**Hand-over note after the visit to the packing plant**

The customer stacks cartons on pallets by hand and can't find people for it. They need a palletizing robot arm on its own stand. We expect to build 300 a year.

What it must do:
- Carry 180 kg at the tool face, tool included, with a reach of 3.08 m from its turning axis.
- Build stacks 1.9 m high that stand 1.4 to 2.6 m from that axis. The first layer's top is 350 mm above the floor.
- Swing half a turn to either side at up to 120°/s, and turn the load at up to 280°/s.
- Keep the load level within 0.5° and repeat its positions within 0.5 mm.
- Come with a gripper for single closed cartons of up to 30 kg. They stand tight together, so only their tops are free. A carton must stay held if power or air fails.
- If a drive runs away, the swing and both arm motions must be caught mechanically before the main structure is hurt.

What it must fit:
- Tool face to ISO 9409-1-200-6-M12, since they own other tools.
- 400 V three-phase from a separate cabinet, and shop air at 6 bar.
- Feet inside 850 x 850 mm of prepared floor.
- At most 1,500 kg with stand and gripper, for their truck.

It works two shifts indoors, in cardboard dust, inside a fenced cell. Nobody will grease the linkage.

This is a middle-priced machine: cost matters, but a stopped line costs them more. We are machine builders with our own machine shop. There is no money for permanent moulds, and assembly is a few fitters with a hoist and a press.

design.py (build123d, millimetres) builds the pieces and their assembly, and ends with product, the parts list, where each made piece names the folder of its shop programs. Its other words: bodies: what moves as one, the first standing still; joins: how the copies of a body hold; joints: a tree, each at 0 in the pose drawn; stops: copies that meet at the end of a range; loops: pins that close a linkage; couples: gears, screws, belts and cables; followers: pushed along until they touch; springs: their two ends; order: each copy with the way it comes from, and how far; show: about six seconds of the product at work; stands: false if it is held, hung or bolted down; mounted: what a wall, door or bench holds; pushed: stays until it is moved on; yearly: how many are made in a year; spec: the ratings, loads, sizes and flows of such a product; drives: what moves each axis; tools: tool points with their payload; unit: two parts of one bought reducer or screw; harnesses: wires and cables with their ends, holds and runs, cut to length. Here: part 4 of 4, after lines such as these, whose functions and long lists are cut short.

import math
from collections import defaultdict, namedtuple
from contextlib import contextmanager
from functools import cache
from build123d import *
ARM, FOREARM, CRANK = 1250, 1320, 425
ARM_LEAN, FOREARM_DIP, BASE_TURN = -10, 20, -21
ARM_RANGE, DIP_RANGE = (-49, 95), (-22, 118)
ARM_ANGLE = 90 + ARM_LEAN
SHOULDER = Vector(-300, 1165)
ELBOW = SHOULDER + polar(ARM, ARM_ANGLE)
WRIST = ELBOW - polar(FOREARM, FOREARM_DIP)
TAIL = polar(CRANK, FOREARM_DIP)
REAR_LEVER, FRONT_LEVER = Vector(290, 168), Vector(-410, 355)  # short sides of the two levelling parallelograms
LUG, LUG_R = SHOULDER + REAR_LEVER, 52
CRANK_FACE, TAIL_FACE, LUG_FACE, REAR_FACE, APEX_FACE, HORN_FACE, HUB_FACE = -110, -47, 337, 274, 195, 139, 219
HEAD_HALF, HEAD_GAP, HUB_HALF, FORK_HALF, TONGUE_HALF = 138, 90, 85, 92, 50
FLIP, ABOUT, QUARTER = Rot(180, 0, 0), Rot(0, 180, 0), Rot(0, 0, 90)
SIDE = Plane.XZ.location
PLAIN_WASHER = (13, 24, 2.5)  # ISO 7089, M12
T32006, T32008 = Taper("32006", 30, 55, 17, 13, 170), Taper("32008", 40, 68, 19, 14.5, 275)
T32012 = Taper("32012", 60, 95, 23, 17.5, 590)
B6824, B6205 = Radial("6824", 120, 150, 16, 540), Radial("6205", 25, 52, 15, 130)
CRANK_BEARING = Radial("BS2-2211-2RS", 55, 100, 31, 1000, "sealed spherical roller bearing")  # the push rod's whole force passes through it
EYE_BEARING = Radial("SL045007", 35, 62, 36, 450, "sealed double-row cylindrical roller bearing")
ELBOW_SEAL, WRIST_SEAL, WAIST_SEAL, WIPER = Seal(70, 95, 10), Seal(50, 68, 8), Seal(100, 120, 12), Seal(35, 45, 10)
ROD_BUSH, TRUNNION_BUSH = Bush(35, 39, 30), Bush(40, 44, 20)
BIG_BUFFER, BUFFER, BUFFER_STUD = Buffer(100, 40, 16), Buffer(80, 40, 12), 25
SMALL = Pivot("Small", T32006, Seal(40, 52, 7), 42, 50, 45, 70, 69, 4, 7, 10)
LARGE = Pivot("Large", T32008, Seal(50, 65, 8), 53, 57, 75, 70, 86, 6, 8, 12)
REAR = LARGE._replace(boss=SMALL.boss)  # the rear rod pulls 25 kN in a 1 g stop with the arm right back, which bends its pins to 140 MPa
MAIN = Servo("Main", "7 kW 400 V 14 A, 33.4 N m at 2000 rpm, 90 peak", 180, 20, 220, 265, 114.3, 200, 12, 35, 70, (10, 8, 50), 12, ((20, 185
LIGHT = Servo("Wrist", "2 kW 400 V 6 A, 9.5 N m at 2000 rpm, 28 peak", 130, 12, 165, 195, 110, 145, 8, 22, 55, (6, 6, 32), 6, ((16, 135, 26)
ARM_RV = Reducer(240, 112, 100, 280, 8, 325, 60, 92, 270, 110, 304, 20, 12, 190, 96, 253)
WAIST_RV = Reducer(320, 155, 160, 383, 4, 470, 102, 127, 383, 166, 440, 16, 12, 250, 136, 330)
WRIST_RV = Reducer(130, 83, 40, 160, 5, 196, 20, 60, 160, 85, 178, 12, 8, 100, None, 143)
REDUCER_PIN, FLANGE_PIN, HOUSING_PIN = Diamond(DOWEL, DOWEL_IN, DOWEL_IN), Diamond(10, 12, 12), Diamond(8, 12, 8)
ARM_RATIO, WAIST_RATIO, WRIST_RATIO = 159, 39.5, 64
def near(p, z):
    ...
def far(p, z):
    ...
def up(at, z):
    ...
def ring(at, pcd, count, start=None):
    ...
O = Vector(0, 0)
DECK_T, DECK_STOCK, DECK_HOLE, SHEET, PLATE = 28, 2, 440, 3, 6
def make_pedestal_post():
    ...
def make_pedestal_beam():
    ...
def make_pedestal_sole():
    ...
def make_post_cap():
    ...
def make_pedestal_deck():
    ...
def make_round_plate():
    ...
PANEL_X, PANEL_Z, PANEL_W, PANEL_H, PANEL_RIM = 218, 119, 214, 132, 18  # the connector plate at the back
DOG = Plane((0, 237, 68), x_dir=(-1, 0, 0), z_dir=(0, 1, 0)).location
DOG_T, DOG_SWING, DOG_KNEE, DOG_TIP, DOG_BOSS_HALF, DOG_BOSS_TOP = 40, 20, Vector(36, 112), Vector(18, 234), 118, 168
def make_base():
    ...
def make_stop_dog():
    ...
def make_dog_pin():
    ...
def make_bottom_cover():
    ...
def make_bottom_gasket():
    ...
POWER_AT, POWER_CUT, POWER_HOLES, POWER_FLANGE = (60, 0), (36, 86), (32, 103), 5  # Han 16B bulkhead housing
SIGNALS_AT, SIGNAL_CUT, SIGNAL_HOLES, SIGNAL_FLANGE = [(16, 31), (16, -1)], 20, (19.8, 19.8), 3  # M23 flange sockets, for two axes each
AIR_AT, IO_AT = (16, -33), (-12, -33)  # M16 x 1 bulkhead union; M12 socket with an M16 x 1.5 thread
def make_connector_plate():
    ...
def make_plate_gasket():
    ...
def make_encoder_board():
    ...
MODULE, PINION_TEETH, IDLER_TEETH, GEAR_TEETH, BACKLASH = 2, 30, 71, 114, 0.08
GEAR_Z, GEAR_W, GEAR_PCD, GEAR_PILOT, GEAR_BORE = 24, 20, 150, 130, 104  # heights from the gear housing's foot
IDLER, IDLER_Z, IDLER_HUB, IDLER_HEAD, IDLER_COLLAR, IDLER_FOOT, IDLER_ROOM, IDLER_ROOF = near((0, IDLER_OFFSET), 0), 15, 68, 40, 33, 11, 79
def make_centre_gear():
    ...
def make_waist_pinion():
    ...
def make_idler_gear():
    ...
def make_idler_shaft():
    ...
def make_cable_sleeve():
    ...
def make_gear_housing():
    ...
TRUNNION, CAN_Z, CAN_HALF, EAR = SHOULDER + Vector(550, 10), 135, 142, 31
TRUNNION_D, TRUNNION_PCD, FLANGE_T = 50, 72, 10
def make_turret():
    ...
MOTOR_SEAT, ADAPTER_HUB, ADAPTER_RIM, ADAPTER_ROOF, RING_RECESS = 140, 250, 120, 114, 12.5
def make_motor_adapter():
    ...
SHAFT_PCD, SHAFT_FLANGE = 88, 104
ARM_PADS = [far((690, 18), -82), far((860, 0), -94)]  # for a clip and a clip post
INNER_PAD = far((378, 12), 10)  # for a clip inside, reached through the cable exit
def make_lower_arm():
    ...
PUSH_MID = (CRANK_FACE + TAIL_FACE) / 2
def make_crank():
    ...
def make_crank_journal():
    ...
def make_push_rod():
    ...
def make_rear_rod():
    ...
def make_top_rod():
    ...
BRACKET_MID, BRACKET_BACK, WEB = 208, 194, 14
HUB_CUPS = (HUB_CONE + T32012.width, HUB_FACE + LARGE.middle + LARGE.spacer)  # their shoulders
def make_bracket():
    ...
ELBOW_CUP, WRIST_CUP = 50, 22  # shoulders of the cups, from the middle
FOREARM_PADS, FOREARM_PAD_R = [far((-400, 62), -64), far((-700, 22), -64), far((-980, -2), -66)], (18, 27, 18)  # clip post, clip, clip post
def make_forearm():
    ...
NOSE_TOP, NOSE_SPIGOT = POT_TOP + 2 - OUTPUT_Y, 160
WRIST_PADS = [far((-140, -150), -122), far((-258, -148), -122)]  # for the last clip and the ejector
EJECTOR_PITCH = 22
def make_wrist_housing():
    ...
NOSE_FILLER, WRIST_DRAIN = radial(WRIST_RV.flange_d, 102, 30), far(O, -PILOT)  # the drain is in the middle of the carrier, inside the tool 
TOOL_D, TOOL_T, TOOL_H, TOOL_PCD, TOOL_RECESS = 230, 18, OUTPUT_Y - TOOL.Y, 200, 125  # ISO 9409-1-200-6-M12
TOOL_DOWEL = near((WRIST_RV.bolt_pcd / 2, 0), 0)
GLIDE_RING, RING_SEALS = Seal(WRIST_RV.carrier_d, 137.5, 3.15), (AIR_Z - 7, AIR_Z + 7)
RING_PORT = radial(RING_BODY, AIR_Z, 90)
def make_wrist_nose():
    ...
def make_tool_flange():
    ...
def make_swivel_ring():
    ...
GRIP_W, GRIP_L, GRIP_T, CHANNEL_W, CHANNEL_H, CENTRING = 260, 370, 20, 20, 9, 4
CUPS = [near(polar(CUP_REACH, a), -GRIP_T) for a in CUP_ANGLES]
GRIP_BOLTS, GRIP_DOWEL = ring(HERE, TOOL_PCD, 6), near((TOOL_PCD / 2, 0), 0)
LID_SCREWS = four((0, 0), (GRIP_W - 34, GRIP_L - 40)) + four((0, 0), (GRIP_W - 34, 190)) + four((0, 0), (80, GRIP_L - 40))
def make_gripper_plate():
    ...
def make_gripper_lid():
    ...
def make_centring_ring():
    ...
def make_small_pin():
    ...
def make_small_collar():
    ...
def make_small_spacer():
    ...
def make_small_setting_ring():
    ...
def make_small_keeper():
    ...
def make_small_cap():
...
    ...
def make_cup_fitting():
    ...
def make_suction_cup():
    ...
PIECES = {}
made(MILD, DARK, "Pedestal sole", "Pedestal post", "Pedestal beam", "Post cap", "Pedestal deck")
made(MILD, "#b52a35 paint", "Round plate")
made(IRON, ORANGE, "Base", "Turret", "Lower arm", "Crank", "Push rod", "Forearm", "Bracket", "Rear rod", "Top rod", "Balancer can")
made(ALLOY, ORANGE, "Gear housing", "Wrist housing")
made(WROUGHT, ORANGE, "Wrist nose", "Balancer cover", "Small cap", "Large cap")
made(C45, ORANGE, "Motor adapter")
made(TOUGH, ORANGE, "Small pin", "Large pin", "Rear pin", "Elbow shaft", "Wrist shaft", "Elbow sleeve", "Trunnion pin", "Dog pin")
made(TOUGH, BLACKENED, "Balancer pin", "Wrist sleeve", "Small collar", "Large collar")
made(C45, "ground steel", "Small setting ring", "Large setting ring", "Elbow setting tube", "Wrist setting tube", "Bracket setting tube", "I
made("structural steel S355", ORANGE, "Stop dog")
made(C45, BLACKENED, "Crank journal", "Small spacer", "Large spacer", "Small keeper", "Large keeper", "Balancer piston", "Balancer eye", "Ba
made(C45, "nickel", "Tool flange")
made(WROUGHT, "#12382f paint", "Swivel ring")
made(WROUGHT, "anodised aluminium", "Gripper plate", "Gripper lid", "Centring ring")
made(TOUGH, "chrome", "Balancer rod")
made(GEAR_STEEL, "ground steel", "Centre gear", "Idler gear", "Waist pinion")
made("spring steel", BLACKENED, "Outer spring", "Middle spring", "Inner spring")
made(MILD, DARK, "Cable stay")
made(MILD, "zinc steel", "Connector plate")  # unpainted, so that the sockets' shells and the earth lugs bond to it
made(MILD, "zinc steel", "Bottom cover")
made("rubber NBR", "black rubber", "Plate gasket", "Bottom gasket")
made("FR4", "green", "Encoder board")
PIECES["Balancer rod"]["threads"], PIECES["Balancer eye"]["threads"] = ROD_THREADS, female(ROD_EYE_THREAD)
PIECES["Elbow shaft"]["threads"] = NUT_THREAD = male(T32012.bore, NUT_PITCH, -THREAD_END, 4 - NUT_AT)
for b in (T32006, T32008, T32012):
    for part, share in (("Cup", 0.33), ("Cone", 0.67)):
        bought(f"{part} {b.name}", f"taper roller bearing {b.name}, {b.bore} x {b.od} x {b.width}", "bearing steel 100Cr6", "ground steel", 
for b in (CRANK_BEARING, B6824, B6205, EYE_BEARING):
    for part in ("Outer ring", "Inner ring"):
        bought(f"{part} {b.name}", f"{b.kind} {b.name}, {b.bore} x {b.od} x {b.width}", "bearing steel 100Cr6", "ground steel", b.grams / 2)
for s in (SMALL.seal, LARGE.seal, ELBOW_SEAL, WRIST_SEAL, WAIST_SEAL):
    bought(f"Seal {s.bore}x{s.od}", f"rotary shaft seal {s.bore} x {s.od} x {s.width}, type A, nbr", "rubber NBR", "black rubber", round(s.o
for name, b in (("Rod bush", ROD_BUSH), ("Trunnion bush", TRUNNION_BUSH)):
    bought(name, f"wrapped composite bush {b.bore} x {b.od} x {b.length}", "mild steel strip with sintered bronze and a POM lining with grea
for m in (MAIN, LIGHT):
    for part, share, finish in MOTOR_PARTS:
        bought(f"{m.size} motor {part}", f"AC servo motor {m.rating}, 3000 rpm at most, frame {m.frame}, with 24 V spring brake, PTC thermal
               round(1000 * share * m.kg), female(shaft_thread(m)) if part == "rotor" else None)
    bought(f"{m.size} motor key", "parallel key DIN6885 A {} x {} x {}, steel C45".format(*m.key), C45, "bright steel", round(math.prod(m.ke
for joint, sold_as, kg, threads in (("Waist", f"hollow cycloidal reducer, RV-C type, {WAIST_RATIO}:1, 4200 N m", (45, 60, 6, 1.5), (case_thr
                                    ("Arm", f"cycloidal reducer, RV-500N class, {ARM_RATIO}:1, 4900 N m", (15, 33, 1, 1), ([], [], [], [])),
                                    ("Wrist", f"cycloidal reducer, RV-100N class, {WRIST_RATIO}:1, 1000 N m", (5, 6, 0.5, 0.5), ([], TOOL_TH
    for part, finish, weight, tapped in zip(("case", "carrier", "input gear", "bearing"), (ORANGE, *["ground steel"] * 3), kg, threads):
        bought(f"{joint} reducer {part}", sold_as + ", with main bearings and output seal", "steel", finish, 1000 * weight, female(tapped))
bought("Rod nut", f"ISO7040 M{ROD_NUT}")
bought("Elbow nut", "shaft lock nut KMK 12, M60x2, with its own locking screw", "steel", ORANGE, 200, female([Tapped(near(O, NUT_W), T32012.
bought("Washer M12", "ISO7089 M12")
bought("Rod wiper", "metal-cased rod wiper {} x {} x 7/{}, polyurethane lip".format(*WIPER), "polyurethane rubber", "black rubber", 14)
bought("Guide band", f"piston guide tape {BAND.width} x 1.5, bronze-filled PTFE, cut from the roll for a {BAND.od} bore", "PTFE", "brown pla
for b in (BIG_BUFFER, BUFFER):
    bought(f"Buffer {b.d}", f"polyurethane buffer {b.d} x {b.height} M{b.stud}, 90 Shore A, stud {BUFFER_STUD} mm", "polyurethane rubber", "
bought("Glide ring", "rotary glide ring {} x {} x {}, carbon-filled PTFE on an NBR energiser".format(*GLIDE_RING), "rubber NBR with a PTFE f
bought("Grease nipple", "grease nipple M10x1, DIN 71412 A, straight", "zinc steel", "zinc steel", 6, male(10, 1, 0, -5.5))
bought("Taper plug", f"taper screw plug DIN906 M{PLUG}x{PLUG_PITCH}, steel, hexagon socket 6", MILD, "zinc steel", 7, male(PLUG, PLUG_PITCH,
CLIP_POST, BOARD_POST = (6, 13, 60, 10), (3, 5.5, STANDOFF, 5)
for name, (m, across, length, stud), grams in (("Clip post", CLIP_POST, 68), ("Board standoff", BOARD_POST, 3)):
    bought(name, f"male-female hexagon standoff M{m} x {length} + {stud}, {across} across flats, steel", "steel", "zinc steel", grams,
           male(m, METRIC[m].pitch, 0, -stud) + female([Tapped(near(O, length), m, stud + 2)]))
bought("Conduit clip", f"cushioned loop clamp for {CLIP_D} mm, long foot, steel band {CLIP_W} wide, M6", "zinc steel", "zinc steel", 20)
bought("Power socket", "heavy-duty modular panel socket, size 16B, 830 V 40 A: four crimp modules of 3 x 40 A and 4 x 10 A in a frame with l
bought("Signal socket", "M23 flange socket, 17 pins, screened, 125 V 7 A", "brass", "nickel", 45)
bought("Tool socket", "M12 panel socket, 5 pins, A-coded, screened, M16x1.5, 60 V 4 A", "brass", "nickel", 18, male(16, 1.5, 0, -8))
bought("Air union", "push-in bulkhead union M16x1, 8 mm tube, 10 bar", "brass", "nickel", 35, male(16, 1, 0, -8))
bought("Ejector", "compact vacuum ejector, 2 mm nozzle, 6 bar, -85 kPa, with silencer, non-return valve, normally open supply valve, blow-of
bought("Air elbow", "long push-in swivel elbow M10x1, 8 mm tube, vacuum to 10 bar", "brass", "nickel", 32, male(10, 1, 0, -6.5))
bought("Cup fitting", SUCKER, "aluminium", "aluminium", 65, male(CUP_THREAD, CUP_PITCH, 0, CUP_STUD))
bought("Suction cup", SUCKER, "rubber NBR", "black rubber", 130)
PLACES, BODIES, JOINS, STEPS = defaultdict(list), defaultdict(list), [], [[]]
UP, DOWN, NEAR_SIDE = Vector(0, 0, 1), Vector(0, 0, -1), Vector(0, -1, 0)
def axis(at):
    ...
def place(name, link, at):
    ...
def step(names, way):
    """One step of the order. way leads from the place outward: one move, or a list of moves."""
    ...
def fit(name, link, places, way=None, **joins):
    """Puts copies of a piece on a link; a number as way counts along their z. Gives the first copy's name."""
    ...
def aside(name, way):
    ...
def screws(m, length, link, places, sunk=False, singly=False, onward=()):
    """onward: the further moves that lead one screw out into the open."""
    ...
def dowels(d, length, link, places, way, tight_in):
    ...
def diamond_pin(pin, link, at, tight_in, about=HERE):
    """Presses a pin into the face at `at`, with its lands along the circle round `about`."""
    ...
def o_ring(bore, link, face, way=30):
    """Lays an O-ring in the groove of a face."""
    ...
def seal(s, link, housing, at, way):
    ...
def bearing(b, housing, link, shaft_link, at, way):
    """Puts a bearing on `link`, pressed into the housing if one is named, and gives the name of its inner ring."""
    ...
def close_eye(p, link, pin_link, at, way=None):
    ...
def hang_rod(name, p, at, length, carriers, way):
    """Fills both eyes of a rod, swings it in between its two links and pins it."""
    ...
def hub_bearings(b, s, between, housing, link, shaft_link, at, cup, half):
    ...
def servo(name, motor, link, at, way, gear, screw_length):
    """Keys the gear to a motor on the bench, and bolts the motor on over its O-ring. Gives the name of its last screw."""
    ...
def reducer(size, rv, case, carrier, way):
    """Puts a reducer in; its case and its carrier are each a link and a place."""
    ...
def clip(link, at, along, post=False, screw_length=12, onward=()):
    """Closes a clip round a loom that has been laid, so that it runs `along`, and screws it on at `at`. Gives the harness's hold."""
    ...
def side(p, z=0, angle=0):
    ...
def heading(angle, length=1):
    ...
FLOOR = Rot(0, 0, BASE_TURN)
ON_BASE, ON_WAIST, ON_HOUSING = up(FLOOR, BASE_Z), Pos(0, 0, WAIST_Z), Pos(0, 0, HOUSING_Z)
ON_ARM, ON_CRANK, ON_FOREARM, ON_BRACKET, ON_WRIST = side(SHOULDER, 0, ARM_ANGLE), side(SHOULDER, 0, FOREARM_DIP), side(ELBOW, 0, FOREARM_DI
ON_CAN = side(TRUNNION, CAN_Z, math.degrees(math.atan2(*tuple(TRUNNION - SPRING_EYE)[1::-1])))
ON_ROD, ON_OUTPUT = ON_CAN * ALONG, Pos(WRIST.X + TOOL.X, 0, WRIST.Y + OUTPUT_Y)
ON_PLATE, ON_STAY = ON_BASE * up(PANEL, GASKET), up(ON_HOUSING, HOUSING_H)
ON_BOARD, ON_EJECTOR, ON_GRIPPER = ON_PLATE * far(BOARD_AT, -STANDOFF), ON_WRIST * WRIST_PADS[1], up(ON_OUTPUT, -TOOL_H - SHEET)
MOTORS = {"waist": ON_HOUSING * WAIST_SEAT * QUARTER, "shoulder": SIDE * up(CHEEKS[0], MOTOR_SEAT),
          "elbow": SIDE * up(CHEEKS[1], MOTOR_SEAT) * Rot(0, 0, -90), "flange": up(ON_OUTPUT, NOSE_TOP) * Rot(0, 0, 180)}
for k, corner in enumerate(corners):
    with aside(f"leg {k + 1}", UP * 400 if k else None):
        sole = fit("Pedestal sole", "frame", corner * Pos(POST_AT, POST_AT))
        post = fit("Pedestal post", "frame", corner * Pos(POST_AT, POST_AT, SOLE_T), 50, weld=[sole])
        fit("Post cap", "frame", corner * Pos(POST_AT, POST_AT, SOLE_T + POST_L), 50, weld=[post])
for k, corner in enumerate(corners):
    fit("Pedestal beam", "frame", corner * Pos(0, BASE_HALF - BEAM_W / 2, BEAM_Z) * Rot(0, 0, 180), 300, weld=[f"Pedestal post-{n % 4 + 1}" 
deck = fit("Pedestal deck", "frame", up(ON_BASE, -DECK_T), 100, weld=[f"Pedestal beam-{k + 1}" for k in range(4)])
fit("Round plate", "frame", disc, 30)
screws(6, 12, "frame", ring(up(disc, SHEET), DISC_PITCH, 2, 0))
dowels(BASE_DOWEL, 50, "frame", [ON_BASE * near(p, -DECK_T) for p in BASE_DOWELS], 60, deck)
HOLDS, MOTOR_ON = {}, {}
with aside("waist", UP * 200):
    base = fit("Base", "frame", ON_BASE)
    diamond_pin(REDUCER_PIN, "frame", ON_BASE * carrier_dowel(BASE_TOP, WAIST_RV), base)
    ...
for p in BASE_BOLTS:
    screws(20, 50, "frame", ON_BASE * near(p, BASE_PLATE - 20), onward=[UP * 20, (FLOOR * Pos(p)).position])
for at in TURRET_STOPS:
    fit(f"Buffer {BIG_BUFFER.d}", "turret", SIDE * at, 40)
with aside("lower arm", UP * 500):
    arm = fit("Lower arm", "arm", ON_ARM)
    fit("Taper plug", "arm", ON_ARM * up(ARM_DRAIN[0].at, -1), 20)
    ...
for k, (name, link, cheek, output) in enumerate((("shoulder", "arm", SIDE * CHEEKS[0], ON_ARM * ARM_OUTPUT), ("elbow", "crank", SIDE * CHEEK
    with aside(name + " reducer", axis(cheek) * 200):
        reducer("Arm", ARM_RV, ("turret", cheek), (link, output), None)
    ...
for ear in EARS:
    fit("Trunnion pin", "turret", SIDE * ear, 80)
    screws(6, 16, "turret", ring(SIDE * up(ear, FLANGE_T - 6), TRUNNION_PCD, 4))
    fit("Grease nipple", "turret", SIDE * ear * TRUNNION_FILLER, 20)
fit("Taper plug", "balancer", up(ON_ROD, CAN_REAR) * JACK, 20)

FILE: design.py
# Forearm, push rod and bracket
with aside("forearm", heading(ARM_ANGLE, 300)):
    hub_bearings(T32012, ELBOW_SEAL, "Elbow setting tube", fit("Forearm", "forearm", ON_FOREARM), "forearm", "arm", ON_FOREARM, ELBOW_CUP, HUB_HALF)
head = ON_ARM * Pos(ARM, 0)
fit("Elbow shaft", "arm", head, 330, press=[arm])
screws(6, 20, "arm", ring(up(head, HEAD_HALF + FLANGE_T), SHAFT_PCD, 6), sunk=True)
fit("Elbow sleeve", "arm", head * FLIP, 110, press=[arm])
fit("Elbow nut", "arm", up(head * FLIP, NUT_AT), 40)
hang_rod("Push rod", LARGE, side(SHOULDER + TAIL, PUSH_MID, ARM_ANGLE), ARM, ["crank", "forearm"], heading(20, 400))
with aside("bracket", NEAR_SIDE * 150):
    bracket = fit("Bracket", "bracket", ON_BRACKET)
    fit("Bracket setting tube", "arm", ON_BRACKET, -80)
    bearing(T32012, bracket, "bracket", "arm", up(ON_BRACKET, HUB_CUPS[0]) * FLIP, 80)
    seal(ELBOW_SEAL, "bracket", bracket, up(ON_BRACKET, BRACKET_BACK + 0.5), -70)
    bearing(T32008, bracket, "bracket", "arm", up(ON_BRACKET, HUB_CUPS[1]), 80)
close_eye(LARGE, "bracket", "arm", up(ON_BRACKET, HUB_FACE))

# Wrist, built on the bench
with aside("wrist", heading(180 + FOREARM_DIP, 300)):
    wrist = fit("Wrist housing", "wrist", ON_WRIST)
    hub_bearings(T32008, WRIST_SEAL, "Wrist setting tube", wrist, "wrist", "forearm", ON_WRIST, WRIST_CUP, TONGUE_HALF)
    fit("Wrist nose", "wrist", ON_OUTPUT, -100)
    with aside("wrist reducer", DOWN * 80):
        reducer("Wrist", WRIST_RV, ("wrist", ON_OUTPUT), ("flange", ON_OUTPUT), None)
        o_ring(WRIST_RV.o_ring, "wrist", up(ON_OUTPUT, WRIST_RV.top))
    with aside("swivel ring", DOWN * 60):
        fit("Swivel ring", "wrist", ON_OUTPUT)
        for z in RING_SEALS:
            fit("Glide ring", "wrist", up(ON_OUTPUT, z), -30)
        fit("Air elbow", "wrist", ON_OUTPUT * RING_PORT, 20)
    screws(WRIST_RV.ring_screw, 140, "wrist", ring(ON_OUTPUT * FLIP, WRIST_RV.ring_pcd, WRIST_RV.ring_count))
    fit("Grease nipple", "wrist", ON_OUTPUT * NOSE_FILLER, 20)
    fit("Taper plug", "flange", ON_OUTPUT * WRIST_DRAIN, 40)
    servo("flange", LIGHT, "wrist", MOTORS["flange"], UP * 700, ("Wrist reducer input gear", WRIST_GEAR, NOSE_TOP, 80), 25)
    diamond_pin(FLANGE_PIN, "flange", ON_OUTPUT * TOOL_DOWEL * FLIP, "Wrist reducer carrier-1", ON_OUTPUT)
    fit("Tool flange", "flange", ON_OUTPUT, -50)
    screws(10, 40, "flange", ring(ON_OUTPUT * far(O, 19 - TOOL_H), WRIST_RV.bolt_pcd, 6))
    fit("Ejector", "wrist", ON_EJECTOR, 30)
    screws(4, 35, "wrist", ring(up(ON_EJECTOR, EJECTOR.Z), EJECTOR_PITCH, 2, 45))
fork = ON_FOREARM * Pos(-FOREARM, 0)
fit("Wrist shaft", "forearm", fork, -250, press=["Forearm-1"])
screws(6, 20, "forearm", ring(fork * far(O, -FORK_HALF - FLANGE_T), SHAFT_PCD, 6), sunk=True)
fit("Wrist sleeve", "forearm", fork, 100, press=["Forearm-1"])
close_eye(LARGE, "forearm", "forearm", up(fork, FORK_HALF - LARGE.eye))

# Levelling rods
hang_rod("Rear rod", REAR, side(ELBOW + REAR_LEVER, (REAR_FACE + LUG_FACE) / 2, ARM_ANGLE + 180), ARM, ["bracket", "turret"], heading(30, 300))
hang_rod("Top rod", SMALL, side(WRIST + FRONT_LEVER, (HORN_FACE + APEX_FACE) / 2, FOREARM_DIP), FOREARM, ["wrist", "bracket"], UP * 200)

# Gripper, with flange sealant on both faces of its lid
with aside("gripper", DOWN * 60):
    plate = fit("Gripper plate", "flange", ON_GRIPPER)
    fit("Centring ring", "flange", up(ON_GRIPPER, -CENTRING), 30)
    dowels(12, 32, "flange", ON_GRIPPER * up(GRIP_DOWEL, -18), 40, plate)
    fit("Gripper lid", "flange", ON_GRIPPER, 40)
    screws(4, 12, "flange", [ON_GRIPPER * near(p, SHEET) for p in LID_SCREWS], sunk=True)
    for at in CUPS:
        step([place(part, "flange", ON_GRIPPER * at) for part in ("Cup fitting", "Suction cup")], DOWN * 30)
fit("Washer M12", "flange", [ON_GRIPPER * up(p, -GRIP_T) * FLIP for p in GRIP_BOLTS], 20)
screws(12, 45, "flange", [ON_GRIPPER * up(p, -GRIP_T - PLAIN_WASHER[2]) * FLIP for p in GRIP_BOLTS])

# The arm's loom is laid along the far side, and then clipped
fit("Clip post", "arm", ON_ARM * ARM_PADS[1], 20)
LAST_POST = [fit("Clip post", "forearm", ON_FOREARM * pad, 20) for pad in FOREARM_PADS[::2]][-1]
ARM_HOLDS = {"turret": clip("turret", ON_STAY * STAY_CLIPS[1], heading(125), screw_length=8, onward=[heading(45, 90), NEAR_SIDE * -80, heading(0, 220), NEAR_SIDE * -320]),
             "foot": clip("arm", ON_ARM * INNER_PAD, heading(ARM_ANGLE)),
             "arm": clip("arm", ON_ARM * ARM_PADS[0], heading(ARM_ANGLE)),
             "head": clip("arm", ON_ARM * ARM_PADS[1], heading(ARM_ANGLE - 8), post=True),
             **{name: clip("forearm", ON_FOREARM * pad, heading(184 + FOREARM_DIP), name != "beam") for name, pad in zip(("root", "beam", "fork"), FOREARM_PADS)},
             "wrist": clip("wrist", ON_WRIST * WRIST_PADS[0], heading(200))}

# ---------------------------------------------------------------- wiring
# The cabinet holds the four servo drives, the 24 V supply and the two-channel stop circuit, which cuts the drives and lets the brakes fall in.
#   Rail    Source                Current                   Load               Way
#   400 V   drives 1 to 3         14 A each, 38 A peak      main motors        power socket, single 4 mm2 wires, M40 plug
#   400 V   drive 4               6 A, 18 A peak            wrist motor        power socket, single 1.5 mm2 wires, M23 plug
#   24 V    four brake outputs    1 A each                  spring brakes      a pair beside each motor's wires
#   5 V     each axis's drive     0.15 A                    encoder, RS-485    signal socket, 4 twisted pairs screened, M17 plug; one pair reads the motor's PTC
#   3.6 V   cell on the board     0.1 mA each               turn counters      a pair of each encoder cable
#   24 V    cabinet I/O, 1 A fuse 0.2 A                     ejector            tool socket, 5 cores screened, M12 plug
#   6 bar   shop air              180 l/min                 gripper's cups     bulkhead union, 8 mm hose, ejector on the wrist, swivel ring
#   Earth   the cabinet's bar                               motors, base       the power socket's leading contact, the plate's earth screws, a wire to each motor, a strap to the base
# The drives limit the current, and allow the peak for 3 s. Each screen is clamped all round in its plugs' shells, and an encoder's also has a pin.
# Without current the ejector goes on drawing; without air its non-return valve shuts the vacuum in, and its switch stops the robot.
MOTOR_PINS = (("U", 1, "black"), ("V", 2, "brown"), ("W", 6, "grey"))
BRAKE_PINS, EARTH_PIN = (("BRAKE+", 4, "red"), ("BRAKE-", 5, "blue")), 3
ENCODER_CORES = (("E{} +5V", "red 0.25 mm2"), ("E{} GND", "black 0.25 mm2"), ("D{}+", "blue"), ("D{}-", "violet"), ("PTC{}A", "grey"), ("PTC{}B", "pink"), ("VBAT{}", "orange"), ("GND", "white"))
BACKUP_NETS = [net.format(k) for k in range(1, 5) for net, _ in ENCODER_CORES[6:]]
TOOL_CORES = (("+24V", "brown"), ("BLOW OFF", "white"), ("0V", "blue"), ("VACUUM OFF", "black"), ("GRIPPED", "grey"))


def spot(at, *xyz):
    return (at * Pos(*xyz)).position


def end(on, by, at, **more):
    return {"on": on, "by": by, "at": at.position, "out": axis(at), **more}


def socket_back(name, by, at, back, **more):
    return end("Connector plate-1", by, ON_PLATE * far(at, PLATE - back), drawn=name, **more)


def motor_plugs(k, name, **more):
    motor, copy = (LIGHT, 1) if name == "flange" else (MAIN, k)
    return {f"{lead} {k}": end(f"{motor.size} motor housing-{copy}", plug, MOTORS[name] * mouth, keyed="by the length of its lead", **more)
            for lead, plug, mouth in zip(("motor", "encoder"), (motor.plug, "M17 9"), sockets(motor))}


def couplings(way, other, mine, theirs):
    """One loom's halves of the four plug pairs on the cable stay's bar."""
    return {name + mine: {"body": "turret", "by": by, "at": spot(ON_STAY, 0, y - TIE_AT, z), "out": (way, 0, 0), "mates": f"{other}.{name}{theirs}"}
            for name, by, y, z in (("motor 4", "M23 6", 0, 24), ("encoder 4", "M17 9", -29, 20), ("tool", "M12 5", 26, 18), ("air", "fitting", 0, 46))}


def motor_wires(k, source, phases, brake, earth):
    size, amps = ("1.5 mm2", 6) if k == 4 else ("4 mm2", 14)
    return [*[[f"M{k} {net}", f"{source}.{a}", f"motor {k}.{b}", f"{size} flex 600 V {colour}", amps] for a, (net, b, colour) in zip(phases, MOTOR_PINS)],
            *[[f"M{k} {net}", f"{source}.{a}", f"motor {k}.{b}", f"0.5 mm2 flex 600 V {colour}", 1] for a, (net, b, colour) in zip(brake, BRAKE_PINS)],
            ["PE", earth, f"motor {k}.{EARTH_PIN}", f"{size} flex 600 V green-yellow"]]


def encoder_cable(k, source, before, screen):
    cores = [[net.format(k), str(before + pin), str(pin), colour, 0.15] for pin, (net, colour) in enumerate(ENCODER_CORES, 1)]
    return {"kind": "8x0.14 screened twisted-pair robot cable", "d": 5.4, "from": source, "to": f"encoder {k}", "cores": cores + [["SCREEN", str(screen), "9", "screen", 0]]}


def tool_lines(signals, air):
    return [{"kind": "5x0.14 screened robot cable", "d": 4.8, "from": signals, "to": "tool", "cores": [[net, str(pin), str(pin), colour, 0.2] for pin, (net, colour) in enumerate(TOOL_CORES, 1)]},
            {"kind": "PU air hose", "d": 8, "from": air, "to": "air"}]


def covered(cover, *runs):
    return [{"via": via, "cover": cover} for via in runs]


BASE_ENDS = {"power": socket_back("Power socket-1", "heavy-duty 29", POWER_AT, POWER_BACK, amps=40, row=UP),  # 29 is the frame's earth contact
             **{f"signal {k}": socket_back(f"Signal socket-{k}", "M23 17", at, SIGNAL_BACK, keyed="inserts coded apart") for k, at in enumerate(SIGNALS_AT, 1)},
             "io": socket_back("Tool socket-1", "M12 5", IO_AT, IO_BACK), "union": end("Air union-1", "fitting", ON_PLATE * far(AIR_AT, PLATE - UNION_BACK)),
             "board": {"board": "Encoder board-1", "ref": "J1"}, **{f"earth {k}": lug for k, lug in enumerate(EARTH_ENDS, 1)},
             **motor_plugs(1, "waist", exit=(NEAR_SIDE + DOWN * 0.6).normalized()), **motor_plugs(2, "shoulder", after=MOTOR_ON["shoulder"]), **motor_plugs(3, "elbow", exit=DOWN, after=MOTOR_ON["elbow"]),
             **couplings(1, "Arm loom", "", " in")}
ARM_ENDS = {**couplings(-1, "Base loom", " in", ""), **motor_plugs(4, "flange", exit=DOWN),
            "tool": end("Ejector-1", "M12 5", ON_EJECTOR * EJECTOR_PLUG, exit=heading(0)), "air": end("Ejector-1", "fitting", ON_EJECTOR * EJECTOR_IN)}
# Each motor has a module of the socket: its phases take the three 40 A contacts, and its brake two of the small ones.
BASE_WIRES = [*[w for k in range(1, 5) for w in motor_wires(k, "power", range(7 * k - 6, 7 * k - 3), (7 * k - 3, 7 * k - 2), f"earth {k}.1")],
              ["PE", "power.29", "earth 5.1", "4 mm2 flex 600 V green-yellow"],
              *[[net, f"board.{n + 1}", f"signal {n // 4 + 1}.{(7, 8, 15, 16)[n % 4]}", "AWG26 " + ENCODER_CORES[6 + n % 2][1], 0.001] for n, net in enumerate(BACKUP_NETS)]]
BASE_CABLES = [encoder_cable(k + 1, f"signal {k // 2 + 1}", 8 * (k % 2), 17) for k in range(4)] + tool_lines("io", "union")

for holds, way in ((HOLDS, 1), (ARM_HOLDS, -1)):
    holds["bar"] = {"tie": "Cable stay-1", "at": spot(ON_STAY, way * TIE_AT, -TIE_AT, PLATE + 9), "along": (1, 0, 0)}
# Breakouts, which are tied to the bundle and not to a casting
HOLDS["earths"] = {"at": spot(ON_BASE, 135, -35, PANEL_Z - 15), "along": spot(FLOOR, -0.8, 0.6, 0)}
HOLDS["signals"] = {"at": spot(ON_BASE, 110, 20, PANEL_Z + 3), "along": spot(FLOOR, -0.94, 0.34, 0)}
HOLDS["inlet"] = {"at": spot(ON_BASE, 25, 65, PANEL_Z - 15), "along": spot(FLOOR, -0.9, 0.41, -0.15)}
HOLDS["branch"] = {"at": spot(ON_STAY, 0, 0, TRUNK_CLAMP + 22), "along": UP}
ARM_HOLDS["tail"] = {"at": ARM_HOLDS["wrist"]["at"] + heading(200, 20), "along": heading(200)}
# The waist's twist falls on 0.52 m of wires and thin cables that lie loose in a braided sleeve along its axis: 350 degrees a metre, and 362 on the stop, where the stiffest cable bears 370.
WAIST_LOOP = [spot(ON_BASE, *p) for p in ((-125, -85, 38), (-55, -115, 34), (-5, -65, 42), (0, -8, 95), (0, 0, 180))]
SHOULDER_LOOP = [spot(ON_ARM, 0, 0, 0)]
ELBOW_LOOP = [spot(ON_ARM, 1120, 30, -185), spot(ON_ARM, 1270, 60, -190), spot(ON_FOREARM, -200, 70, -165)]
WRIST_LOOP = [spot(ON_WRIST, 150, 20, -150), spot(ON_WRIST, 10, -90, -145)]
LEADS = [((480, 460), ((50, 950, -5), (125, 880, -30), (145, 845, -150))), ((695, 745), ((-30, 945, 25), (-90, 895, 80), (-195, 845, 170), (-220, 870, 280))),
         ((815, 865), ((-35, 945, -20), (-105, 890, -45), (-195, 845, -150), (-212, 870, -280)))]  # to the turret's motors: lengths for power and encoder, and their way
BASE_RUNS = [*[[name, length, "signals"] for name, length in (("signal 1", 115), ("signal 2", 110), ("io", 120), ("union", 108))], *covered("twisted", ["board", 120, "signals"]),
             *[[f"earth {k}", length, "earths"] for k, length in enumerate((110, 100, 100, 100, 100), 1)],
             *covered("ties", ["earths", 155, "inlet"], ["signals", 102, "inlet"], ["power", 190, "inlet"], ["inlet", 255, spot(ON_BASE, -85, 95, 78), "base"]),
             *covered("braid", ["base", 815, *WAIST_LOOP, "trunk", 22, "branch"]),
             *[run for k, ((power, encoder), way) in enumerate(LEADS, 1) for points in [[spot(SIDE, *p) for p in way]]
               for run in (*covered("braid", ["branch", power, *points, f"motor {k}"]), ["branch", encoder, *points, f"encoder {k}"])],
             *covered("braid", ["branch", 395, spot(SIDE, 50, 945, 12), spot(SIDE, 140, 860, 70), spot(SIDE, 170, 780, 112), "bar"]),
             *[["bar", length, name] for name, length in (("motor 4", 61), ("encoder 4", 78), ("tool", 90), ("air", 135))]]
CONDUIT = ["turret", 715, *SHOULDER_LOOP, "foot", 335, spot(ON_ARM, 540, -5, -68), "arm", 190, "head", 830, *ELBOW_LOOP, "root", 315, "beam", 295, "fork", 545, *WRIST_LOOP, "wrist", 21, "tail"]
ARM_RUNS = [*[[name + " in", length, "bar"] for _, length, name in BASE_RUNS[-4:]],
            *covered("braid", ["bar", 360, spot(SIDE, -178, 745, 75), spot(SIDE, -145, 770, -3), spot(SIDE, -88, 835, -3), "turret"], ["tail", 205, "motor 4"]),
            *covered("conduit 21", CONDUIT), ["tail", 200, "encoder 4"], ["tail", 160, "tool"], ["tail", 80, "air"]]
HARNESSES = [{"name": "Base loom", "after": MOTOR_ON["waist"], "ends": BASE_ENDS, "holds": HOLDS, "runs": BASE_RUNS, "wires": BASE_WIRES, "cables": BASE_CABLES},
             {"name": "Earth strap", "after": STRAP["base"]["on"], "ends": STRAP, "runs": [["plate", 115, "base"]], "wires": [["PE", "plate.1", "base.1", "4 mm2 flex green-yellow"]]},
             {"name": "Arm loom", "after": LAST_POST, "ends": ARM_ENDS, "holds": ARM_HOLDS, "runs": ARM_RUNS,
              "wires": motor_wires(4, "motor 4 in", *[[pin for _, pin, _ in pins] for pins in (MOTOR_PINS, BRAKE_PINS)], f"motor 4 in.{EARTH_PIN}"),
              "cables": [encoder_cable(4, "encoder 4 in", 0, 9), *tool_lines("tool in", "air in")]},
             {"name": "Vacuum hose", "after": LAST_POST, "runs": [["ejector", 125, "ring"]], "cables": [{"kind": "PU air hose", "d": 8, "from": "ejector", "to": "ring"}],
              "ends": {"ejector": end("Ejector-1", "fitting", ON_EJECTOR * EJECTOR_VACUUM), "ring": end("Air elbow-1", "fitting", ON_OUTPUT * RING_PORT * ELBOW_MOUTH)}}]


def copies(name, piece):
    return [at * piece for at in PLACES[name]]


if __name__ == "__main__":
    assembly = Compound(children=[
        *copies("Pedestal sole", make_pedestal_sole()),  # Pedestal sole
        *copies("Pedestal post", make_pedestal_post()),  # Pedestal post
        *copies("Post cap", make_post_cap()),  # Post cap

        *copies("Pedestal beam", make_pedestal_beam()),  # Pedestal beam
        *copies("Pedestal deck", make_pedestal_deck()),  # Pedestal deck
        *copies("Round plate", make_round_plate()),  # Round plate
        *copies("Base", make_base()),  # Base
        *copies("Stop dog", make_stop_dog()),  # Stop dog
        *copies("Dog pin", make_dog_pin()),  # Dog pin
        *copies("Bottom cover", make_bottom_cover()),  # Bottom cover
        *copies("Bottom gasket", make_bottom_gasket()),  # Bottom gasket
        *copies("Cable sleeve", make_cable_sleeve()),  # Cable sleeve
        *copies("Centre gear", make_centre_gear()),  # Centre gear
        *copies("Turret", make_turret()),  # Turret
        *copies("Gear housing", make_gear_housing()),  # Gear housing
        *copies("Idler gear", make_idler_gear()),  # Idler gear
        *copies("Idler shaft", make_idler_shaft()),  # Idler shaft
        *copies("Cable stay", make_cable_stay()),  # Cable stay
        *copies("Waist pinion", make_waist_pinion()),  # Waist pinion
        *copies("Large keeper", make_large_keeper()),  # Large keeper
        *copies("Lower arm", make_lower_arm()),  # Lower arm
        *copies("Crank", make_crank()),  # Crank
        *copies("Crank journal", make_crank_journal()),  # Crank journal
        *copies("Balancer eye", make_balancer_eye()),  # Balancer eye
        *copies("Balancer pin", make_balancer_pin()),  # Balancer pin
        *copies("Balancer collar", make_balancer_collar()),  # Balancer collar
        *copies("Motor adapter", make_motor_adapter()),  # Motor adapter
        *copies("Balancer can", make_balancer_can()),  # Balancer can
        *copies("Balancer rod", make_balancer_rod()),  # Balancer rod
        *copies("Outer spring", make_outer_spring()),  # Outer spring
        *copies("Middle spring", make_middle_spring()),  # Middle spring
        *copies("Inner spring", make_inner_spring()),  # Inner spring
        *copies("Balancer piston", make_balancer_piston()),  # Balancer piston
        *copies("Balancer cover", make_balancer_cover()),  # Balancer cover
        *copies("Trunnion pin", make_trunnion_pin()),  # Trunnion pin
        *copies("Forearm", make_forearm()),  # Forearm
        *copies("Elbow shaft", make_elbow_shaft()),  # Elbow shaft
        *copies("Elbow sleeve", make_elbow_sleeve()),  # Elbow sleeve
        *copies("Elbow setting tube", make_elbow_setting_tube()),  # Elbow setting tube
        *copies("Push rod", make_push_rod()),  # Push rod
        *copies("Large spacer", make_large_spacer()),  # Large spacer
        *copies("Large setting ring", make_large_setting_ring()),  # Large setting ring
        *copies("Large collar", make_large_collar()),  # Large collar
        *copies("Large pin", make_large_pin()),  # Large pin
        *copies("Large cap", make_large_cap()),  # Large cap
        *copies("Bracket", make_bracket()),  # Bracket
        *copies("Bracket setting tube", make_bracket_setting_tube()),  # Bracket setting tube
        *copies("Wrist housing", make_wrist_housing()),  # Wrist housing
        *copies("Wrist nose", make_wrist_nose()),  # Wrist nose
        *copies("Swivel ring", make_swivel_ring()),  # Swivel ring
        *copies("Tool flange", make_tool_flange()),  # Tool flange
        *copies("Wrist shaft", make_wrist_shaft()),  # Wrist shaft
        *copies("Wrist sleeve", make_wrist_sleeve()),  # Wrist sleeve
        *copies("Wrist setting tube", make_wrist_setting_tube()),  # Wrist setting tube
        *copies("Rear rod", make_rear_rod()),  # Rear rod
        *copies("Rear pin", make_rear_pin()),  # Rear pin
        *copies("Small spacer", make_small_spacer()),  # Small spacer
        *copies("Small setting ring", make_small_setting_ring()),  # Small setting ring
        *copies("Small collar", make_small_collar()),  # Small collar
        *copies("Small pin", make_small_pin()),  # Small pin
        *copies("Small keeper", make_small_keeper()),  # Small keeper
        *copies("Small cap", make_small_cap()),  # Small cap
        *copies("Top rod", make_top_rod()),  # Top rod
        *copies("Gripper plate", make_gripper_plate()),  # Gripper plate
        *copies("Centring ring", make_centring_ring()),  # Centring ring
        *copies("Gripper lid", make_gripper_lid()),  # Gripper lid
        *copies("Connector plate", make_connector_plate()),  # Connector plate
        *copies("Plate gasket", make_plate_gasket()),  # Plate gasket
        *copies("Encoder board", make_encoder_board()),  # Encoder board
        *copies("Air elbow", make_air_elbow()),  # Air elbow
        *copies("Air union", make_air_union()),  # Air union
        *copies("Arm reducer bearing", make_reducer_bearing(ARM_RV)),  # Arm reducer bearing
        *copies("Arm reducer carrier", make_reducer_carrier(ARM_RV)),  # Arm reducer carrier
        *copies("Arm reducer case", make_reducer_case(ARM_RV)),  # Arm reducer case
        *copies("Arm reducer input gear", make_input_gear(MAIN, ARM_GEAR, MOTOR_SEAT)),  # Arm reducer input gear
        *copies("Board standoff", make_standoff(*BOARD_POST)),  # Board standoff
        *copies("Buffer 100", make_buffer(BIG_BUFFER)),  # Buffer 100
        *copies("Buffer 80", make_buffer(BUFFER)),  # Buffer 80
        *copies("Cap screw M10x40", make_cap_screw(10, 40)),  # Cap screw M10x40
        *copies("Cap screw M12x35", make_cap_screw(12, 35)),  # Cap screw M12x35
        *copies("Cap screw M12x40", make_cap_screw(12, 40)),  # Cap screw M12x40
        *copies("Cap screw M12x45", make_cap_screw(12, 45)),  # Cap screw M12x45
        *copies("Cap screw M12x50", make_cap_screw(12, 50)),  # Cap screw M12x50
        *copies("Cap screw M12x70", make_cap_screw(12, 70)),  # Cap screw M12x70
        *copies("Cap screw M16x120", make_cap_screw(16, 120)),  # Cap screw M16x120
        *copies("Cap screw M16x160", make_cap_screw(16, 160)),  # Cap screw M16x160
        *copies("Cap screw M20x50", make_cap_screw(20, 50)),  # Cap screw M20x50
        *copies("Cap screw M3x6", make_cap_screw(3, 6)),  # Cap screw M3x6
        *copies("Cap screw M3x8", make_cap_screw(3, 8)),  # Cap screw M3x8
        *copies("Cap screw M4x10", make_cap_screw(4, 10)),  # Cap screw M4x10
        *copies("Cap screw M4x35", make_cap_screw(4, 35)),  # Cap screw M4x35
        *copies("Cap screw M6x12", make_cap_screw(6, 12)),  # Cap screw M6x12
        *copies("Cap screw M6x16", make_cap_screw(6, 16)),  # Cap screw M6x16
        *copies("Cap screw M6x20", make_cap_screw(6, 20)),  # Cap screw M6x20
        *copies("Cap screw M6x8", make_cap_screw(6, 8)),  # Cap screw M6x8
        *copies("Cap screw M6x80", make_cap_screw(6, 80)),  # Cap screw M6x80
        *copies("Cap screw M8x140", make_cap_screw(8, 140)),  # Cap screw M8x140
        *copies("Cap screw M8x16", make_cap_screw(8, 16)),  # Cap screw M8x16
        *copies("Cap screw M8x25", make_cap_screw(8, 25)),  # Cap screw M8x25
        *copies("Clip post", make_standoff(*CLIP_POST)),  # Clip post
        *copies("Conduit clip", make_loop_clamp()),  # Conduit clip
        *copies("Cone 32006", make_cone(T32006)),  # Cone 32006
        *copies("Cone 32008", make_cone(T32008)),  # Cone 32008
        *copies("Cone 32012", make_cone(T32012)),  # Cone 32012
        *copies("Countersunk screw M12x30", make_countersunk_screw(12, 30)),  # Countersunk screw M12x30
        *copies("Countersunk screw M4x12", make_countersunk_screw(4, 12)),  # Countersunk screw M4x12
        *copies("Countersunk screw M4x16", make_countersunk_screw(4, 16)),  # Countersunk screw M4x16
        *copies("Countersunk screw M6x16", make_countersunk_screw(6, 16)),  # Countersunk screw M6x16
        *copies("Countersunk screw M6x20", make_countersunk_screw(6, 20)),  # Countersunk screw M6x20
        *copies("Countersunk screw M10x25", make_countersunk_screw(10, 25)),  # Countersunk screw M10x25
        *copies("Cup 32006", make_cup(T32006)),  # Cup 32006
        *copies("Cup 32008", make_cup(T32008)),  # Cup 32008
        *copies("Cup 32012", make_cup(T32012)),  # Cup 32012
        *copies("Cup fitting", make_cup_fitting()),  # Cup fitting
        *copies("Diamond pin 10", make_diamond_pin(FLANGE_PIN)),  # Diamond pin 10
        *copies("Diamond pin 12", make_diamond_pin(REDUCER_PIN)),  # Diamond pin 12
        *copies("Diamond pin 8", make_diamond_pin(HOUSING_PIN)),  # Diamond pin 8
        *copies("Dowel 12x32", make_dowel(12, 32)),  # Dowel 12x32
        *copies("Dowel 16x50", make_dowel(16, 50)),  # Dowel 16x50
        *copies("Earth lock washer M4", make_washer(4)),  # Earth lock washer M4
        *copies("Earth lock washer M8", make_washer(8)),  # Earth lock washer M8
        *copies("Ejector", make_ejector()),  # Ejector
        *copies("Elbow nut", make_elbow_nut()),  # Elbow nut
        *copies("Glide ring", make_glide_ring()),  # Glide ring
        *copies("Grease nipple", make_grease_nipple()),  # Grease nipple
        *copies("Guide band", make_guide_band()),  # Guide band
        *copies("Inner ring BS2-2211-2RS", make_inner_ring(CRANK_BEARING)),  # Inner ring BS2-2211-2RS
        *copies("Inner ring 6205", make_inner_ring(B6205)),  # Inner ring 6205
        *copies("Inner ring 6824", make_inner_ring(B6824)),  # Inner ring 6824
        *copies("Inner ring SL045007", make_inner_ring(EYE_BEARING)),  # Inner ring SL045007
        *copies("Main motor brake", make_motor_brake(MAIN)),  # Main motor brake
        *copies("Main motor encoder", make_motor_encoder(MAIN)),  # Main motor encoder
        *copies("Main motor front bearing", make_motor_front_bearing(MAIN)),  # Main motor front bearing
        *copies("Main motor housing", make_motor_housing(MAIN)),  # Main motor housing
        *copies("Main motor key", make_key(MAIN)),  # Main motor key
        *copies("Main motor rear bearing", make_motor_rear_bearing(MAIN)),  # Main motor rear bearing
        *copies("Main motor rotor", make_motor_rotor(MAIN)),  # Main motor rotor
        *copies("Main motor stator", make_motor_stator(MAIN)),  # Main motor stator
        *copies("O-ring 108x3", make_o_ring(108)),  # O-ring 108x3
        *copies("O-ring 118x3", make_o_ring(118)),  # O-ring 118x3
        *copies("O-ring 124x3", make_o_ring(124)),  # O-ring 124x3
        *copies("O-ring 143x3", make_o_ring(143)),  # O-ring 143x3
        *copies("O-ring 253x3", make_o_ring(253)),  # O-ring 253x3
        *copies("O-ring 330x3", make_o_ring(330)),  # O-ring 330x3
        *copies("Outer ring BS2-2211-2RS", make_outer_ring(CRANK_BEARING)),  # Outer ring BS2-2211-2RS
        *copies("Outer ring 6205", make_outer_ring(B6205)),  # Outer ring 6205
        *copies("Outer ring 6824", make_outer_ring(B6824)),  # Outer ring 6824
        *copies("Outer ring SL045007", make_outer_ring(EYE_BEARING)),  # Outer ring SL045007
        *copies("Power socket", make_power_socket()),  # Power socket
        *copies("Rod bush", make_bush(ROD_BUSH)),  # Rod bush
        *copies("Rod nut", make_rod_nut()),  # Rod nut
        *copies("Rod wiper", make_rod_wiper()),  # Rod wiper
        *copies("Seal 100x120", make_seal(WAIST_SEAL)),  # Seal 100x120
        *copies("Seal 40x52", make_seal(SMALL.seal)),  # Seal 40x52
        *copies("Seal 50x65", make_seal(LARGE.seal)),  # Seal 50x65
        *copies("Seal 50x68", make_seal(WRIST_SEAL)),  # Seal 50x68
        *copies("Seal 70x95", make_seal(ELBOW_SEAL)),  # Seal 70x95
        *copies("Signal socket", make_signal_socket()),  # Signal socket
        *copies("Suction cup", make_suction_cup()),  # Suction cup
        *copies("Taper plug", make_taper_plug()),  # Taper plug
        *copies("Tool socket", make_tool_socket()),  # Tool socket
        *copies("Trunnion bush", make_bush(TRUNNION_BUSH)),  # Trunnion bush
        *copies("Waist reducer bearing", make_reducer_bearing(WAIST_RV)),  # Waist reducer bearing
        *copies("Waist reducer carrier", make_reducer_carrier(WAIST_RV)),  # Waist reducer carrier
        *copies("Waist reducer case", make_reducer_case(WAIST_RV)),  # Waist reducer case
        *copies("Waist reducer input gear", make_waist_input_gear()),  # Waist reducer input gear
        *copies("Washer M12", make_plain_washer()),  # Washer M12
        *copies("Wrist motor brake", make_motor_brake(LIGHT)),  # Wrist motor brake
        *copies("Wrist motor encoder", make_motor_encoder(LIGHT)),  # Wrist motor encoder
        *copies("Wrist motor front bearing", make_motor_front_bearing(LIGHT)),  # Wrist motor front bearing
        *copies("Wrist motor housing", make_motor_housing(LIGHT)),  # Wrist motor housing
        *copies("Wrist motor key", make_key(LIGHT)),  # Wrist motor key
        *copies("Wrist motor rear bearing", make_motor_rear_bearing(LIGHT)),  # Wrist motor rear bearing
        *copies("Wrist motor rotor", make_motor_rotor(LIGHT)),  # Wrist motor rotor
        *copies("Wrist motor stator", make_motor_stator(LIGHT)),  # Wrist motor stator
        *copies("Wrist reducer bearing", make_reducer_bearing(WRIST_RV)),  # Wrist reducer bearing
        *copies("Wrist reducer carrier", make_reducer_carrier(WRIST_RV)),  # Wrist reducer carrier
        *copies("Wrist reducer case", make_reducer_case(WRIST_RV)),  # Wrist reducer case
        *copies("Wrist reducer input gear", make_input_gear(LIGHT, WRIST_GEAR, NOSE_TOP)),  # Wrist reducer input gear
    ])


def hinge(name, on, moves, at, about=NEAR_SIDE, **more):
    return {"name": name, "type": "hinge", "on": on, "moves": moves, "at": at.position, "axis": about, **more}


def pose(waist, lean, dip, flange, seconds):
    return {"move": {"waist": waist, "shoulder": lean - ARM_LEAN, "elbow": dip - FOREARM_DIP, "flange": flange}, "seconds": seconds}


def drive(joint, motor, copy, torque, peak, ratio, speed):
    """Torques at the joint: the motor's, through its gearing at 80 per cent."""
    return {"joint": joint, "by": [f"{motor.size} motor {part}-{copy}" for part in ("stator", "rotor")], "rated": round(0.8 * torque * ratio), "peak": round(0.8 * peak * ratio), "speed": speed, "brake": True}


product = {
    "name": "Four-axis palletizing robot, 180 kg",
    "yearly": 300,
    "pieces": PIECES,
    "bodies": BODIES,
    "joins": JOINS,
    "joints": [
        hinge("waist", "frame", "turret", ON_WAIST, UP, range=[BASE_TURN - 180, BASE_TURN + 180]),
        hinge("dog", "frame", "dog", ON_BASE * DOG, axis(ON_BASE * DOG), range=[-2 * DOG_SWING, 0]),
        # The controller also keeps the two arms 25 to 155 degrees apart, just inside their buffers, and the gripper off the floor; the ranges stand here each alone
        hinge("shoulder", "turret", "arm", ON_ARM, range=[a - ARM_LEAN for a in ARM_RANGE]),
        hinge("elbow", "turret", "crank", ON_CRANK, range=[a - FOREARM_DIP for a in DIP_RANGE], after={"shoulder": 58}),
        hinge("forearm pivot", "arm", "forearm", ON_FOREARM),
        hinge("wrist pivot", "forearm", "wrist", ON_WRIST),
        hinge("flange", "wrist", "flange", ON_OUTPUT, UP, range=[-2700, 2700]),
        hinge("push rod pin", "crank", "push rod", side(SHOULDER + TAIL, PUSH_MID)),
        hinge("bracket pivot", "arm", "bracket", side(ELBOW, HUB_FACE)),
        hinge("rear rod pin", "turret", "rear rod", side(LUG, LUG_FACE)),
        hinge("top rod pin", "bracket", "top rod", side(ELBOW + FRONT_LEVER, APEX_FACE)),
        hinge("trunnion", "turret", "balancer", ON_CAN),
        {"name": "balancer stroke", "type": "slide", "on": "balancer", "moves": "balancer rod", "at": up(ON_ROD, CAN_FRONT).position, "axis": -axis(ON_ROD), "range": [-21, 196]},
        hinge("waist gear", "turret", "waist gear", ON_HOUSING, UP),
        hinge("idler", "turret", "idler", ON_HOUSING * up(IDLER, GEAR_Z), UP),
        *[hinge(name + " rotor", "wrist" if name == "flange" else "turret", name + " rotor", at, UP if name in ("waist", "flange") else NEAR_SIDE) for name, at in MOTORS.items()],
    ],
    "stops": [{"joint": "dog", "at": at, "between": ["Stop dog-1", "Base-1"]} for at in (-2 * DOG_SWING, 0)],
    "followers": [{"joint": "dog", "between": ["Stop dog-1", "Turret-1"], "pushed": True}],
    "loops": [{"between": pair, "at": side(p, z).position, "axis": NEAR_SIDE} for pair, p, z in (
        (["push rod", "forearm"], ELBOW + TAIL, PUSH_MID), (["rear rod", "bracket"], ELBOW + REAR_LEVER, REAR_FACE + 25),
        (["top rod", "wrist"], WRIST + FRONT_LEVER, HORN_FACE + 25), (["balancer rod", "arm"], SPRING_EYE, CAN_Z))],
    "couples": [
        {"follows": "waist gear", "drive": "waist", "ratio": -WAIST_RATIO, "between": ["Waist reducer input gear-1", "Waist reducer carrier-1"], "unit": True},
        {"follows": "idler", "drive": "waist gear", "ratio": -GEAR_TEETH / IDLER_TEETH, "between": ["Idler gear-1", "Centre gear-1"]},
        {"follows": "waist rotor", "drive": "idler", "ratio": -IDLER_TEETH / PINION_TEETH, "between": ["Waist pinion-1", "Idler gear-1"]},
        *[{"follows": name + " rotor", "drive": name, "ratio": ratio, "between": [f"{size} reducer input gear-{k}", f"{size} reducer carrier-{k}"], "unit": True}
          for name, ratio, size, k in (("shoulder", ARM_RATIO, "Arm", 1), ("elbow", ARM_RATIO, "Arm", 2), ("flange", WRIST_RATIO, "Wrist", 1))],
    ],
    "springs": [{"copy": name, "from": ["balancer", up(ON_ROD, SPRING_SEAT + k * SPIGOT_H).position], "to": ["balancer rod", up(ON_ROD, ROD_AT + ROD_L - k * SPIGOT_H).position]} for k, name in enumerate(SPRINGS)],
    # Through the parallelograms, 180 kg asks at most 3400 N m of the elbow and 5850 of the shoulder, which the balancer cuts to 3550.
    # Rated torque holds to 2000 rpm, 75 degrees a second at the arms. Top speeds are reached only in passing, on peak current; a cycle that carries 180 kg one way asks about 2400 N m RMS.
    "drives": [drive("waist", MAIN, 1, 33.4, 90, WAIST_RATIO * GEAR_TEETH / PINION_TEETH, 120), drive("shoulder", MAIN, 2, 33.4, 90, ARM_RATIO, 100),
               drive("elbow", MAIN, 3, 33.4, 90, ARM_RATIO, 110), drive("flange", LIGHT, 1, 9.5, 28, WRIST_RATIO, 280)],
    # The rating is the flange's, with the tool; the gripper drawn is for single cartons of 30 kg.
    "tools": [{"on": "Tool flange-1", "at": up(ON_OUTPUT, -TOOL_H).position, "payload_kg": 180}],
    "harnesses": HARNESSES,
    "order": STEPS[0],
    "show": [pose(0, -5, 0, 0, 0.7), pose(100, 25, 20, -100, 1.3), pose(100, 68, 56, -100, 1), pose(100, 25, 20, -100, 1), pose(0, -5, 0, 90, 1.3), pose(0, ARM_LEAN, FOREARM_DIP, 90, 0.7)],
    "stands": False,  # it is anchored to the floor, and works inside a fenced, interlocked cell, which guards its linkage
    "mounted": [f"Pedestal sole-{k + 1}" for k in range(4)],
    "spec": {"grams": 1213000 + 115000 + 8000, "volts": 400, "mates": [["Tool flange-1", f"PCD {TOOL_PCD}"]],
             "flows": [{"of": "air", "bar": 0.6, "in": spot(ON_GRIPPER * CUPS[0], 0, 0, -10), "out": spot(ON_OUTPUT * RING_PORT * ELBOW_MOUTH, 0, 0, -3), "bore": 5}]},
}
